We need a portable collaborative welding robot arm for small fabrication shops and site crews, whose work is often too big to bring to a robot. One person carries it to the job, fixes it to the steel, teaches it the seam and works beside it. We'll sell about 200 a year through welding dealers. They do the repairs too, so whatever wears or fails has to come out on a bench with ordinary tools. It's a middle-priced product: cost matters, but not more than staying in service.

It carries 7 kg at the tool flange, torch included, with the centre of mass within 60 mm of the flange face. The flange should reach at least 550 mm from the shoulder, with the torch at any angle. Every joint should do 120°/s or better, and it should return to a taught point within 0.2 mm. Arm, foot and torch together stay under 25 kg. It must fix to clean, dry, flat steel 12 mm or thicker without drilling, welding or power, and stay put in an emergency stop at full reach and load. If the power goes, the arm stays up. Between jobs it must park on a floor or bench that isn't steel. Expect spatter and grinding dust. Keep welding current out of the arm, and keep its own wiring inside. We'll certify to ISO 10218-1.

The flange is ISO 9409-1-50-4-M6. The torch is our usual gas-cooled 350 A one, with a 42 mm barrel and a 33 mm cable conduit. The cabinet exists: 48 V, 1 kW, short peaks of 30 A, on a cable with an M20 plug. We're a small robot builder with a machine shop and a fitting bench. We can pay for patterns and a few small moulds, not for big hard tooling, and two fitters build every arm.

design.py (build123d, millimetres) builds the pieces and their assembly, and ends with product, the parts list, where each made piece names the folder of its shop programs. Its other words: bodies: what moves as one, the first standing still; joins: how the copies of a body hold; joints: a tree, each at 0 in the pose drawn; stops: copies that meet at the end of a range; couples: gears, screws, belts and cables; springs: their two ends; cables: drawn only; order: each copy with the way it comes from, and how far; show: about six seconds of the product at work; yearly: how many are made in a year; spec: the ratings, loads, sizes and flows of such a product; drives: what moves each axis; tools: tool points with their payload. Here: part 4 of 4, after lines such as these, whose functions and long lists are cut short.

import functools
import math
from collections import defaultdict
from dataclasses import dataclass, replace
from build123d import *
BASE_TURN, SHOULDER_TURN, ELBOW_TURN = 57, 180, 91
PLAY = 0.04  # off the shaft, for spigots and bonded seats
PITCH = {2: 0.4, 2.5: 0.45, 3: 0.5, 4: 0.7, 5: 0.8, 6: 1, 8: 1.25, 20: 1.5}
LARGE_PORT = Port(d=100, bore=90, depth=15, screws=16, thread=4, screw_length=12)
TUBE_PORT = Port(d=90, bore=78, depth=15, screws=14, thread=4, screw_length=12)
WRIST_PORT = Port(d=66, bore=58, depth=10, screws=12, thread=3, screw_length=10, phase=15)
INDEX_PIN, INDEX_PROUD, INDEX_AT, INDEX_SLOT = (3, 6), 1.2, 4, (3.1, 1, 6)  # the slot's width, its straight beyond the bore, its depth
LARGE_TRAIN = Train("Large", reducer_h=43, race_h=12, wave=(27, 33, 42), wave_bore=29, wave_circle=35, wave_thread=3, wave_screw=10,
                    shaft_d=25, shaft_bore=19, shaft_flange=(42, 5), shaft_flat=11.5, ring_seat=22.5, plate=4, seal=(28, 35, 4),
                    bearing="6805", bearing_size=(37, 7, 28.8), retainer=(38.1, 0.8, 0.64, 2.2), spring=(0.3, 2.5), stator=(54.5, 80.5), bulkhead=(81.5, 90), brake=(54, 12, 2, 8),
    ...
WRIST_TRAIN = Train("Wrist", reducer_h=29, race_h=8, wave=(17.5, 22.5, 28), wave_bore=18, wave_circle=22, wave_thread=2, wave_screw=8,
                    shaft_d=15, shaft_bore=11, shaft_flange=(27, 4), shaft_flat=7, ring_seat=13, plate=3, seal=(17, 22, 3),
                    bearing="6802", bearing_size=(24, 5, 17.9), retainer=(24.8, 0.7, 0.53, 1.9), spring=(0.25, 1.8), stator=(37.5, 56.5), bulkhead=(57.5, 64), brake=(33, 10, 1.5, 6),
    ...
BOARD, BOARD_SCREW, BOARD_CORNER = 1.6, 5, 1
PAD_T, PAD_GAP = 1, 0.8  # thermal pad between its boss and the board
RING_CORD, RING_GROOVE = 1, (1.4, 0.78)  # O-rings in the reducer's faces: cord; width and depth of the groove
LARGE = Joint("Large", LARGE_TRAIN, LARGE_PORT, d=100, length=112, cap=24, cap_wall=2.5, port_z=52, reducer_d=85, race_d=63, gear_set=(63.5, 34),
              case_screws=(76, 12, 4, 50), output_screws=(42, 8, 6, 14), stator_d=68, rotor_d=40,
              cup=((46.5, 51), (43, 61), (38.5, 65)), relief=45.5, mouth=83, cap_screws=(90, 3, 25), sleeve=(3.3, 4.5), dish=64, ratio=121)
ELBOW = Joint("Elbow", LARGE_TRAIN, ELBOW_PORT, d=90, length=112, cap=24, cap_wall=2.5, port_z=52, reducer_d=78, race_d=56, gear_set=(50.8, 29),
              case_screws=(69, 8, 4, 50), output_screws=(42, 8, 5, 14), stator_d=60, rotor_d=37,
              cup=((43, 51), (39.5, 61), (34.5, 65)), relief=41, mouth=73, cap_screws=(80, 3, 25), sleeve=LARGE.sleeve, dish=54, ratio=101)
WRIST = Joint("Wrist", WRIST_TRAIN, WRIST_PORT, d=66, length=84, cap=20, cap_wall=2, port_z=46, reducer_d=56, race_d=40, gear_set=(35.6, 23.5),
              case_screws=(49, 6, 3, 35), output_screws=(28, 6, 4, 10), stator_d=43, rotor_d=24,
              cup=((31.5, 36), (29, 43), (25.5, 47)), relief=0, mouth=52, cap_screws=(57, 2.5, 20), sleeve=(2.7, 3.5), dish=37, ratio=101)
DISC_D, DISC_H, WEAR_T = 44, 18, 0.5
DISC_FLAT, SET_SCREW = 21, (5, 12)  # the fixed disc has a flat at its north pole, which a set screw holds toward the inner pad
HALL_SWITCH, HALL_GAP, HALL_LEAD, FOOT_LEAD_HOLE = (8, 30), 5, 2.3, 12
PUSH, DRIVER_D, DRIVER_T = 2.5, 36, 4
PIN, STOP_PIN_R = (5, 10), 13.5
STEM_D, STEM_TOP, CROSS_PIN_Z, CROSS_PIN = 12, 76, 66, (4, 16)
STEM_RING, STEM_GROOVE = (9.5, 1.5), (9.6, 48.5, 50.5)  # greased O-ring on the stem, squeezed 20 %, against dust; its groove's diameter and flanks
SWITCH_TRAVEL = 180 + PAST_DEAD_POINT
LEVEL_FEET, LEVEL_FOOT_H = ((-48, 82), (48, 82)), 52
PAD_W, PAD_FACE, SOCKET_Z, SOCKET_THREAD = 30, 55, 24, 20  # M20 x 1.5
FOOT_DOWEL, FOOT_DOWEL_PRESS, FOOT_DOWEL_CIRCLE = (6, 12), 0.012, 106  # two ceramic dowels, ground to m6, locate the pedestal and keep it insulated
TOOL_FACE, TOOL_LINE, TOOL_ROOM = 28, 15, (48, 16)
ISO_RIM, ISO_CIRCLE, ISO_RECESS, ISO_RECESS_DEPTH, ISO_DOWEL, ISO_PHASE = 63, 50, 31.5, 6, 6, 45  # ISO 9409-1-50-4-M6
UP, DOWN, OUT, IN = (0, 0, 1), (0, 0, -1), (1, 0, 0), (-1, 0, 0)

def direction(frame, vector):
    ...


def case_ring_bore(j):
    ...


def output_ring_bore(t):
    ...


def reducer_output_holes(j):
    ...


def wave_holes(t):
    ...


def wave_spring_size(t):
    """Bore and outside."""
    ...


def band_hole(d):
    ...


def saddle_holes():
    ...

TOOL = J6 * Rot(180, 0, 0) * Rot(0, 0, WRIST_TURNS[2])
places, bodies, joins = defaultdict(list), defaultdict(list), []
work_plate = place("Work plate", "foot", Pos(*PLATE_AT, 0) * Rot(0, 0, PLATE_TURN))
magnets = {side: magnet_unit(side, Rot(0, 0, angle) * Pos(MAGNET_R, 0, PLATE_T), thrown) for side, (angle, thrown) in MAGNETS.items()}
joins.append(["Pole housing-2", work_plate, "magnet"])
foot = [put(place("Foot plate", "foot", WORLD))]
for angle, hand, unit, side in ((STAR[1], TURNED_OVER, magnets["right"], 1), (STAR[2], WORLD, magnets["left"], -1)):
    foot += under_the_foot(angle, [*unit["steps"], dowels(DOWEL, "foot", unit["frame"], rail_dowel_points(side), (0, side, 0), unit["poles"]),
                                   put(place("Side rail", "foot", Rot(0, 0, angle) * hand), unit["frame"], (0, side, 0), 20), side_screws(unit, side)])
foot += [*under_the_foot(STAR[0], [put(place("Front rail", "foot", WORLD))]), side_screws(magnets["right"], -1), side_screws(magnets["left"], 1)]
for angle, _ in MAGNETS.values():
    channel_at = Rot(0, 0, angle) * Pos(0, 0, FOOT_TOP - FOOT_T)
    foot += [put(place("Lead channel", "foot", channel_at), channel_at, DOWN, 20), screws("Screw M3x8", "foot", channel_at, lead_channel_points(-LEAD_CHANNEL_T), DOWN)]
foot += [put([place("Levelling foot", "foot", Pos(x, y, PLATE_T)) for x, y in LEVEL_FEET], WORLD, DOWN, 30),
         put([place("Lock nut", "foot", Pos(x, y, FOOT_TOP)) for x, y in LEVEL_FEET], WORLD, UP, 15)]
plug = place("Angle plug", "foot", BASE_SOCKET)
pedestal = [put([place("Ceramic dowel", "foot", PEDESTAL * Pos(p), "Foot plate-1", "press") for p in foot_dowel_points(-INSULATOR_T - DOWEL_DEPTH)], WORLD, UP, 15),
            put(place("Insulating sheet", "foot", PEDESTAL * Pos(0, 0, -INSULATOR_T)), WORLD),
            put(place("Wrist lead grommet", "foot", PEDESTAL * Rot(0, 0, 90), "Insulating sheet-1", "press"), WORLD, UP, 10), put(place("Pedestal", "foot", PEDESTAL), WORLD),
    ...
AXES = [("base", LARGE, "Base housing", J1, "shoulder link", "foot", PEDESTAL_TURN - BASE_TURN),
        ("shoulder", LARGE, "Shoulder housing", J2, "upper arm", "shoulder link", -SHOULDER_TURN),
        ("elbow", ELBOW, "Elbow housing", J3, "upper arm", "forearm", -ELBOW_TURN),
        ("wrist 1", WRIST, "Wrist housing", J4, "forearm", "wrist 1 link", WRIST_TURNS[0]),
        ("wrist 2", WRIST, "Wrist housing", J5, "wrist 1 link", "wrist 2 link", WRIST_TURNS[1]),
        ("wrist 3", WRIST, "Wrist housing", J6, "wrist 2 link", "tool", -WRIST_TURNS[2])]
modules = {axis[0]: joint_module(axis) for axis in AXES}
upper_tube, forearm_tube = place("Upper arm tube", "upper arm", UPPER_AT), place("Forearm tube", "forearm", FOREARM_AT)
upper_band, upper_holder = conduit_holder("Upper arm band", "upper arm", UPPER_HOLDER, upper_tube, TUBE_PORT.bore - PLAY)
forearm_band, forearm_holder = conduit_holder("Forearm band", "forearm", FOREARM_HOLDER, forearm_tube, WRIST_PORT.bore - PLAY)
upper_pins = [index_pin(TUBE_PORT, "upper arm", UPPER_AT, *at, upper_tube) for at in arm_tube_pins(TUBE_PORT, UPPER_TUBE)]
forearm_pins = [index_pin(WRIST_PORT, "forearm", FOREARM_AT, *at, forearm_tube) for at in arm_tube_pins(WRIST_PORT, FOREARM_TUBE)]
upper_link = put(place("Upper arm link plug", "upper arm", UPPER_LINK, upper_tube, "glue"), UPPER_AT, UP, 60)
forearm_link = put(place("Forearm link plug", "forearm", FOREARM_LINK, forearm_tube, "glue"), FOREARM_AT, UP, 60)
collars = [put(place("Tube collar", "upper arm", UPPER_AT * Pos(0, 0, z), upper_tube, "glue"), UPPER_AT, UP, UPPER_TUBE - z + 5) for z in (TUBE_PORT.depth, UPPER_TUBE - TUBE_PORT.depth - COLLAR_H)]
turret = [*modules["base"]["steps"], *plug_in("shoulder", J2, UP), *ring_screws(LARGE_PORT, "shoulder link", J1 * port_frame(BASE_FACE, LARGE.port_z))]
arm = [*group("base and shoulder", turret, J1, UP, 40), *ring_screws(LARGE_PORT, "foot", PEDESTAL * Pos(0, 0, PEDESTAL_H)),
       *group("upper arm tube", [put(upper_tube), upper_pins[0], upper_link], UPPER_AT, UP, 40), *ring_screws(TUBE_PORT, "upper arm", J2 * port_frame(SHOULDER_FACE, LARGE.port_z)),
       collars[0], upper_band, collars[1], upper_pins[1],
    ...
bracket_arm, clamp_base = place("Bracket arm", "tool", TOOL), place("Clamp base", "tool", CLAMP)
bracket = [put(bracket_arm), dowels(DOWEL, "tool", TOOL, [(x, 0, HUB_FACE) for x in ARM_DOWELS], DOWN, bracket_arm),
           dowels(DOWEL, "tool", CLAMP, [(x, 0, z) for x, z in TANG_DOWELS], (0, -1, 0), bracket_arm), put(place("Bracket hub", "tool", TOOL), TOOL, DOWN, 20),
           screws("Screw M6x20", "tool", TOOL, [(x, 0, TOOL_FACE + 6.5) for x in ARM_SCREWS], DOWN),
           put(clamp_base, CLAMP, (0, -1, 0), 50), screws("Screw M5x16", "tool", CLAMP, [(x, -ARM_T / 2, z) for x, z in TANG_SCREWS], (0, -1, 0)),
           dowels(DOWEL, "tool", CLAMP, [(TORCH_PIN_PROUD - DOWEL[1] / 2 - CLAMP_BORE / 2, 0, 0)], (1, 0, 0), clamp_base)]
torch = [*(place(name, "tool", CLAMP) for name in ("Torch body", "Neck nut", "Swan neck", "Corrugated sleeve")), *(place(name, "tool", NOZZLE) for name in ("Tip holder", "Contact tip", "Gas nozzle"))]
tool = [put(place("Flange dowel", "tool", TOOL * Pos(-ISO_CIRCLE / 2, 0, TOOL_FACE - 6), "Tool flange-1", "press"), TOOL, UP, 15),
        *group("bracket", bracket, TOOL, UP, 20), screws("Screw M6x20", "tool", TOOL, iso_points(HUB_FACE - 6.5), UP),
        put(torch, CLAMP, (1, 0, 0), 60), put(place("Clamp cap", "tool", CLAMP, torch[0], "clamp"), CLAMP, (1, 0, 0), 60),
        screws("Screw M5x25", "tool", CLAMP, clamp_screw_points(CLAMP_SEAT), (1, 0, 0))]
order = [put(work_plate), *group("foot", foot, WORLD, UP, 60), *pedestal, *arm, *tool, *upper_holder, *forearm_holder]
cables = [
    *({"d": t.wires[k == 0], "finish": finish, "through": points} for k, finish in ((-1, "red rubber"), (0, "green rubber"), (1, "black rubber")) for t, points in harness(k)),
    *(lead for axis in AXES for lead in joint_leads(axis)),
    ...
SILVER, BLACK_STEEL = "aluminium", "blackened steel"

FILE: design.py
MADE = {
    ("mild steel S235", "#2c2c2e paint"): ["Work plate"],
    ("mild steel S235", "nickel"): ["Pole housing"],
    ("stainless steel 304", "stainless steel"): ["Front rail", "Side rail", "Lead channel", "Magnet driver", "Stop pin", "Large cap sleeve", "Wrist cap sleeve"],
    ("spring steel", "steel"): ["Lock spring"],
    ("phenolic laminate", "#d9d6c6 plastic"): ["Insulating sheet"],
    ("aluminium 6061-T6", "#c41e38 paint"): ["Magnet cover"],
    ("aluminium 6061-T6", "black paint"): ["Rail lug"],
    ("aluminium 6061-T6", SILVER): ["Foot plate", "Upper arm tube", "Forearm tube", "Tube collar", "Tool flange", "Bracket hub", "Bracket arm", "Clamp base", "Clamp cap",
                                    "Large bearing flange", "Elbow bearing flange", "Wrist bearing flange", "Large rear plate", "Elbow rear plate", "Wrist rear plate"],
    ("aluminium 7075-T6", SILVER): ["Large output flange", "Elbow output flange", "Wrist output flange"],
    ("aluminium A356", SILVER): ["Pedestal", "Base housing", "Shoulder housing", "Elbow housing", "Wrist housing", "Elbow bend"],
    ("alloy steel 42CrMo4", BLACK_STEEL): ["Large motor shaft", "Wrist motor shaft", "Large wire tube", "Wrist wire tube"],
    ("PC-ABS V0", "white plastic"): ["Large cap", "Elbow cap", "Wrist cap"],
    ("silicone", "white rubber"): ["Large cap gasket", "Elbow cap gasket", "Wrist cap gasket"],
    ("foam", "black rubber"): ["Large seam seal", "Elbow seam seal", "Wrist seam seal"],
    ("PTFE", "black plastic"): ["Large slide ring", "Elbow slide ring", "Wrist slide ring"],
    ("rubber NBR", "black rubber"): ["Large lead grommet", "Wrist lead grommet"],
    ("FR4", "green plastic"): ["Large drive board", "Wrist drive board"],
}
pieces = {name: {"folder": name.lower().replace(" ", "_"), "material": material, "finish": finish} for (material, finish), names in MADE.items() for name in names}


def bought(name, material, finish, grams=None, threads=()):
    return {"bought": name, "material": material, "finish": finish, **({"grams": grams} if grams else {}), **({"threads": list(threads)} if threads else {})}


def thread(male, d, start, end, pitch=None):
    return {"male": male, "d": d, "pitch": pitch or PITCH[d], "from": list(start), "to": list(end)}


def tapped_in(holes):
    return [thread(False, h.thread, h.at, Vector(h.at) + Vector(h.along) * h.thread_depth) for h in holes]


# The reducers are long-cup component sets (CSG-2A class: 85 x 34, 70 x 29 and 50 x 23.5) on a thin crossed roller bearing; the first torque is their limit for the average load
# size, reducer and the grams of its three parts, motor and the grams of its two
for j, reducer, gear_grams, motor, motor_grams in (
        (LARGE, "strain wave reducer size 25, long cup, 121:1, hollow, with crossed roller bearing, 140 N m, 217 N m peak", (720, 360, 190), "frameless motor 68 x 26, 48 V 380 W, 1.2 N m, 9 A, 15 A peak", (330, 110)),
        (ELBOW, "strain wave reducer size 20, long cup, 101:1, hollow, with crossed roller bearing, 64 N m, 107 N m peak", (650, 320, 115), "frameless motor 60 x 26, 48 V 230 W, 0.72 N m, 5.5 A, 9 A peak", (250, 75)),
        (WRIST, "strain wave reducer size 14, long cup, 101:1, hollow, with crossed roller bearing, 14 N m, 36 N m peak", (235, 110, 40), "frameless motor 43 x 19, 48 V 70 W, 0.22 N m, 1.8 A, 4.5 A peak", (95, 30))):
    pieces |= {f"{j.name} reducer case": bought(reducer, "steel", BLACK_STEEL, gear_grams[0]),
               f"{j.name} flexspline": bought(reducer, "steel", "steel", gear_grams[1], tapped_in(reducer_output_holes(j))),
               f"{j.name} wave generator": bought(reducer, "steel", "steel", gear_grams[2], tapped_in(wave_holes(j.train))),
               f"{j.name} stator": bought(motor, "steel", "copper", motor_grams[0]),
               f"{j.name} rotor": bought(motor, "steel", "nickel", motor_grams[1]),
               f"{j.name} case O-ring": {"bought": f"ORING {case_ring_bore(j)}x{RING_CORD}"}}
# Through their reducers the brakes give 60, 121, 71 and 30 N m. The base's bears no weight, and is soft enough that a stop doesn't slew the foot;
# each of the others gives more than its joint's rated torque and less than its peak.
for name, t, watts, torque, grams in (("Base", LARGE_TRAIN, 6, 0.5, (130, 20)), ("Shoulder", LARGE_TRAIN, 6, 1, (130, 20)), ("Elbow", LARGE_TRAIN, 6, 0.7, (130, 20)), ("Wrist", WRIST_TRAIN, 3, 0.3, (42, 7))):
    brake = f"spring-applied power-off brake {t.brake[0]} x {t.brake[1]}, 48 V {watts} W, {torque} N m"
    pieces |= {f"{name} brake": bought(brake, "steel", "zinc steel", grams[0]), f"{name} brake disc": bought(brake, "steel", BLACK_STEEL, grams[1])}
for t, amps, motor_amps in ((LARGE_TRAIN, 30, 15), (WRIST_TRAIN, 20, 5)):
    tube_bearing = bought("sealed ball bearing {}, {} x {} x {}".format(t.tube_bearing, *t.tube_bearing_size), "steel", "steel")
    pieces |= {f"Bearing {t.bearing} inner": {"bought": f"BEARING {t.bearing}"}, f"Bearing {t.bearing} outer": {"bought": f"BEARING {t.bearing}"},
               f"Bearing {t.tube_bearing} inner": tube_bearing, f"Bearing {t.tube_bearing} outer": tube_bearing,
               f"{t.name} wave spring": {**bought("wave spring washer {} x {} x {}, {} high".format(*wave_spring_size(t), *t.spring), "spring steel", BLACK_STEEL), "flexible": True},
               f"{t.name} retaining ring": {**bought(f"internal spiral retaining ring for bore {t.bearing_size[0]}, {t.retainer[2]} thick", "spring steel", BLACK_STEEL), "flexible": True},
               f"{t.name} shaft seal": bought("lip seal {} x {} x {}".format(*t.seal), "rubber NBR", "black rubber"),
               f"{t.name} tube seal": bought("lip seal {} x {} x {}".format(t.tube[0], *t.tube_seal), "rubber NBR", "black rubber"),
               f"{t.name} output O-ring": {"bought": f"ORING {output_ring_bore(t)}x{RING_CORD}"},
               f"{t.name} motor code ring": bought(f"magnetic code ring {t.code_ring}, bore {t.ring_seat} H6, 17 bit", "steel", BLACK_STEEL),
               f"{t.name} output code ring": bought(f"magnetic code ring {t.code_ring}, bore {t.tube[0]} H6, 19 bit", "steel", BLACK_STEEL),
               f"{t.name} encoder reader": bought(f"two-sided absolute encoder reader for rings {t.code_ring}, 3.3 V 0.2 W", "FR4", "blue plastic"),
               f"{t.name} chain plug": bought(f"keyed crimp plug and socket, 2 + 5 ways, 60 V {amps} A", "PA6", "yellow plastic"),
               f"{t.name} motor plug": bought(f"keyed plug and socket, 3 ways, 60 V {motor_amps} A", "PA6", "black plastic"),
               f"Board screw M{t.post_thread}": {"bought": f"ISO4762 M{t.post_thread}x{BOARD_SCREW}"}}
TORCH_NAME, PLUG_NAME = "gas-cooled robot MIG torch 350 A, 40 degree neck", "angled circular plug M20, 48 V 30 A, with boot"
pieces |= {
    **{name: {"bought": "ISO4762 " + name.split()[1], "finish": BLACK_STEEL} for name in places if name.startswith("Screw M")},
    "Ring screw M4": {"bought": f"ISO10642 M4x{LARGE_PORT.screw_length}", "finish": BLACK_STEEL},
    "Ring screw M3": {"bought": f"ISO10642 M3x{WRIST_PORT.screw_length}", "finish": BLACK_STEEL},
    "Side screw": {"bought": "ISO7380 M6x14", "finish": BLACK_STEEL},
    "Set screw": {"bought": "ISO4026 M{}x{}".format(*SET_SCREW), "finish": BLACK_STEEL},
    "Washer M8": {"bought": "ISO7089 M8", "finish": BLACK_STEEL},
    **{name: {"bought": "ISO2338 " + name.split()[1]} for name in places if name.startswith("Dowel")},
    "Index pin": {"bought": "ISO2338 {}x{}".format(*INDEX_PIN)},
    "Signal plug": bought("keyed plug and socket, 8 ways, 60 V 1 A", "PA6", "white plastic"),
    **{name: bought("keyed inline crimp plug and socket, 2 + 5 ways, 60 V 30 A, with self-adhesive saddle", "PA6", "yellow plastic") for name in ("Upper arm link plug", "Forearm link plug")},
    "Ceramic dowel": bought("zirconia dowel pin {} m6 x {}".format(*FOOT_DOWEL), "ceramic", "white plastic", 2),
    "Thermal pad": bought("self-adhesive thermal gap pad {1} x {2} x {3}, 3 W/m K".format(*LARGE_TRAIN.heat_boss, PAD_T), "silicone", "grey rubber"),
    "Cross pin": bought("slotted spring pin ISO 8752, {} x {}".format(*CROSS_PIN), "spring steel", BLACK_STEEL),
    # The driver's pins slide in the turning disc, which would draw steel ones in against the lock spring
    "Driver pin": bought("slotted spring pin ISO 8752, {} x {}, austenitic stainless".format(*PIN), "stainless steel 304", "stainless steel"),
    "Hall switch": bought("unipolar Hall switch in a threaded barrel M{} x {}, two wires, 24 V 20 mA, on at 25 mT, off at 22 mT".format(*HALL_SWITCH), "PA6", "black plastic",
                          threads=[thread(True, HALL_SWITCH[0], (0, 0, 0), (0, 0, HALL_SWITCH[1]))]),
    "Flange dowel": {"bought": f"ISO2338 {ISO_DOWEL}x12"},
    "Stem O-ring": {"bought": "ORING {}x{}".format(*STEM_RING)},
    "Fixed magnet": bought(f"NdFeB disc magnet {DISC_D} x {DISC_H}, N45SH, magnetised across, with a flat at its north pole", "steel", "nickel", 204),
    "Turning magnet": bought(f"NdFeB disc magnet {DISC_D} x {DISC_H}, N45SH, magnetised along its two holes, north at the outer one", "steel", "nickel", 203),
    "Wear disc": bought(f"PTFE disc {DISC_D} x {WEAR_T}", "PTFE", "white plastic"),
    "Lever": bought("cross-headed hand lever, bore 12", "zinc", "black paint", 150),
    "Levelling foot": bought("levelling foot M8 x 46", "steel", "zinc steel", threads=[thread(True, 8, (0, 0, 6), (0, 0, LEVEL_FOOT_H))]),
    "Lock nut": {"bought": "ISO4035 M8"},
    "Insulating bush": bought("insulating collar bush M8, glass epoxy laminate G10", "FR4", "black plastic"),
    "Base socket": bought("circular panel socket M20, 2 + 7 ways and earth, 48 V 30 A", "brass C360", "nickel", 35, [
        thread(True, SOCKET_THREAD, (0, 0, 0), (0, 0, -10)), thread(True, SOCKET_THREAD, (0, 0, 4), (0, 0, 12))]),
    "Angle plug": bought(PLUG_NAME, "zinc", "chrome", 90, [thread(False, SOCKET_THREAD, (0, 0, 5), (0, 0, 12.5))]),
    "Plug boot": bought(PLUG_NAME, "rubber", "#555557 plastic", 40),
    "Upper arm band": bought("T-bolt band clamp 78 with M5 boss", "stainless steel 304", "stainless steel", 110, tapped_in([band_hole(TUBE_PORT.bore - PLAY)])),
    "Forearm band": bought("T-bolt band clamp 58 with M5 boss", "stainless steel 304", "stainless steel", 80, tapped_in([band_hole(WRIST_PORT.bore - PLAY)])),
    "Conduit saddle": bought("conduit holder base 34, with M4 inserts", "PA6", "black plastic", 40, tapped_in(saddle_holes())),
    "Conduit strap": bought("conduit holder strap 34, with bail", "PA6", "black plastic", 20),
    "Torch body": bought(TORCH_NAME, "PA6-GF30", "black plastic", 380),
    "Neck nut": bought(TORCH_NAME, "brass C360", "brass", 45),
    "Swan neck": bought(TORCH_NAME, "copper", "black rubber", 230),
    "Corrugated sleeve": bought(TORCH_NAME, "PA6", "black plastic", 350),
    "Tip holder": bought(TORCH_NAME, "brass C360", "brass", 55),
    "Contact tip": bought(TORCH_NAME, "copper", "copper", 12),
    "Gas nozzle": bought(TORCH_NAME, "copper", "chrome", 65),
}

# The shoulder has its whole range on a stand or an edge; the controller keeps arm and torch off the work, the foot, the conduit and each other.
RATINGS = {"base": ((-175, 175), 100, 155, 150), "shoulder": ((-175, 175), 100, 155, 150), "elbow": ((-150 - ELBOW_TURN, 150 - ELBOW_TURN), 50, 80, 180),
           "wrist 1": ((-175, 175), 14, 36, 180), "wrist 2": ((-175, 175), 14, 36, 180), "wrist 3": ((-175, 175), 14, 36, 180)}
joints, stops, couples, drives = [], [], [], []
for k, (axis, j, _, frame, link, driven, _) in enumerate(AXES):
    housing_moves, (span, rated, peak, speed) = k < 2, RATINGS[axis]
    hinge = {"type": "hinge", "at": tuple(frame.position), "axis": direction(frame, UP)}
    joints += [{"name": axis, "on": driven if housing_moves else link, "moves": link if housing_moves else driven, "range": span, **hinge},
               {"name": f"{axis} rotor", "on": link, "moves": f"{axis} rotor", **hinge}]
    couples.append({"follows": f"{axis} rotor", "drive": axis, "ratio": j.ratio if housing_moves else -j.ratio, "between": modules[axis]["gears"], "unit": True})
    drives.append({"joint": axis, "by": modules[axis]["motor"], "rated": rated, "peak": peak, "speed": speed, "brake": True})
# A lever is locked at off and at on, where the field also holds it against its stop; it turns only while it is pushed down.
for side, unit in magnets.items():
    spindle = {"at": tuple(unit["frame"].position), "axis": UP}
    joints += [{"name": f"{side} magnet", "type": "hinge", "on": "foot", "moves": f"{side} switch", "range": unit["range"], "after": {f"{side} lock": -PUSH}, "holds_by": unit["lock"], **spindle},
               {"name": f"{side} lock", "type": "slide", "on": f"{side} switch", "moves": f"{side} lever", "range": (-PUSH, 0), **spindle}]
    stops += [*({"joint": f"{side} magnet", "at": end, "between": unit["lock"]} for end in unit["range"]),
              {"joint": f"{side} lock", "at": -PUSH, "between": unit["pushed"]}, {"joint": f"{side} lock", "at": 0, "between": unit["lifted"]}]

WELD = [((-46.4, -52, 27.1, -44, 18.7, -51.3), 1.6, False), ((-47, -59.7, 56.8, -21.7, 18.4, -50.7), 0.8, False),
        ((-42.4, -56.7, 53.5, -21.9, 11.7, -48.3), 1, True), ((-39.4, -51.7, 51.8, -18.4, 4.9, -45), 1, True),
        ((-38.6, -45.4, 21.4, -42.7, 5.4, -45.8), 0.6, False), ((0, 0, 0, 0, 0, 0), 1.2, False)]
show = [{"move": {"left lock": -PUSH}, "seconds": 0.2}, {"move": {"left magnet": -SWITCH_TRAVEL}, "seconds": 0.7}, {"move": {"left lock": 0}, "seconds": 0.2},
        *({"move": dict(zip(RATINGS, angles)), "seconds": seconds, "steady": steady} for angles, seconds, steady in WELD)]

product = {
    "name": "Portable collaborative welding arm",
    "yearly": 200,
    "pieces": pieces,
    "bodies": dict(bodies),
    "joins": joins,
    "joints": joints,
    "stops": stops,
    "springs": [unit["spring"] for unit in magnets.values()],
    "couples": couples,
    "drives": drives,
    # The rated load has its centre of mass within 60 of the flange's face, and counts the torch
    "tools": [{"on": "Tool flange-1", "at": tuple((TOOL * Pos(0, 0, TOOL_FACE)).position), "payload_kg": 7}],
    "cables": cables,
    "order": order,
    "show": show,
    "spec": {"grams": 32600, "volts": 48, "watts": 1000},
}
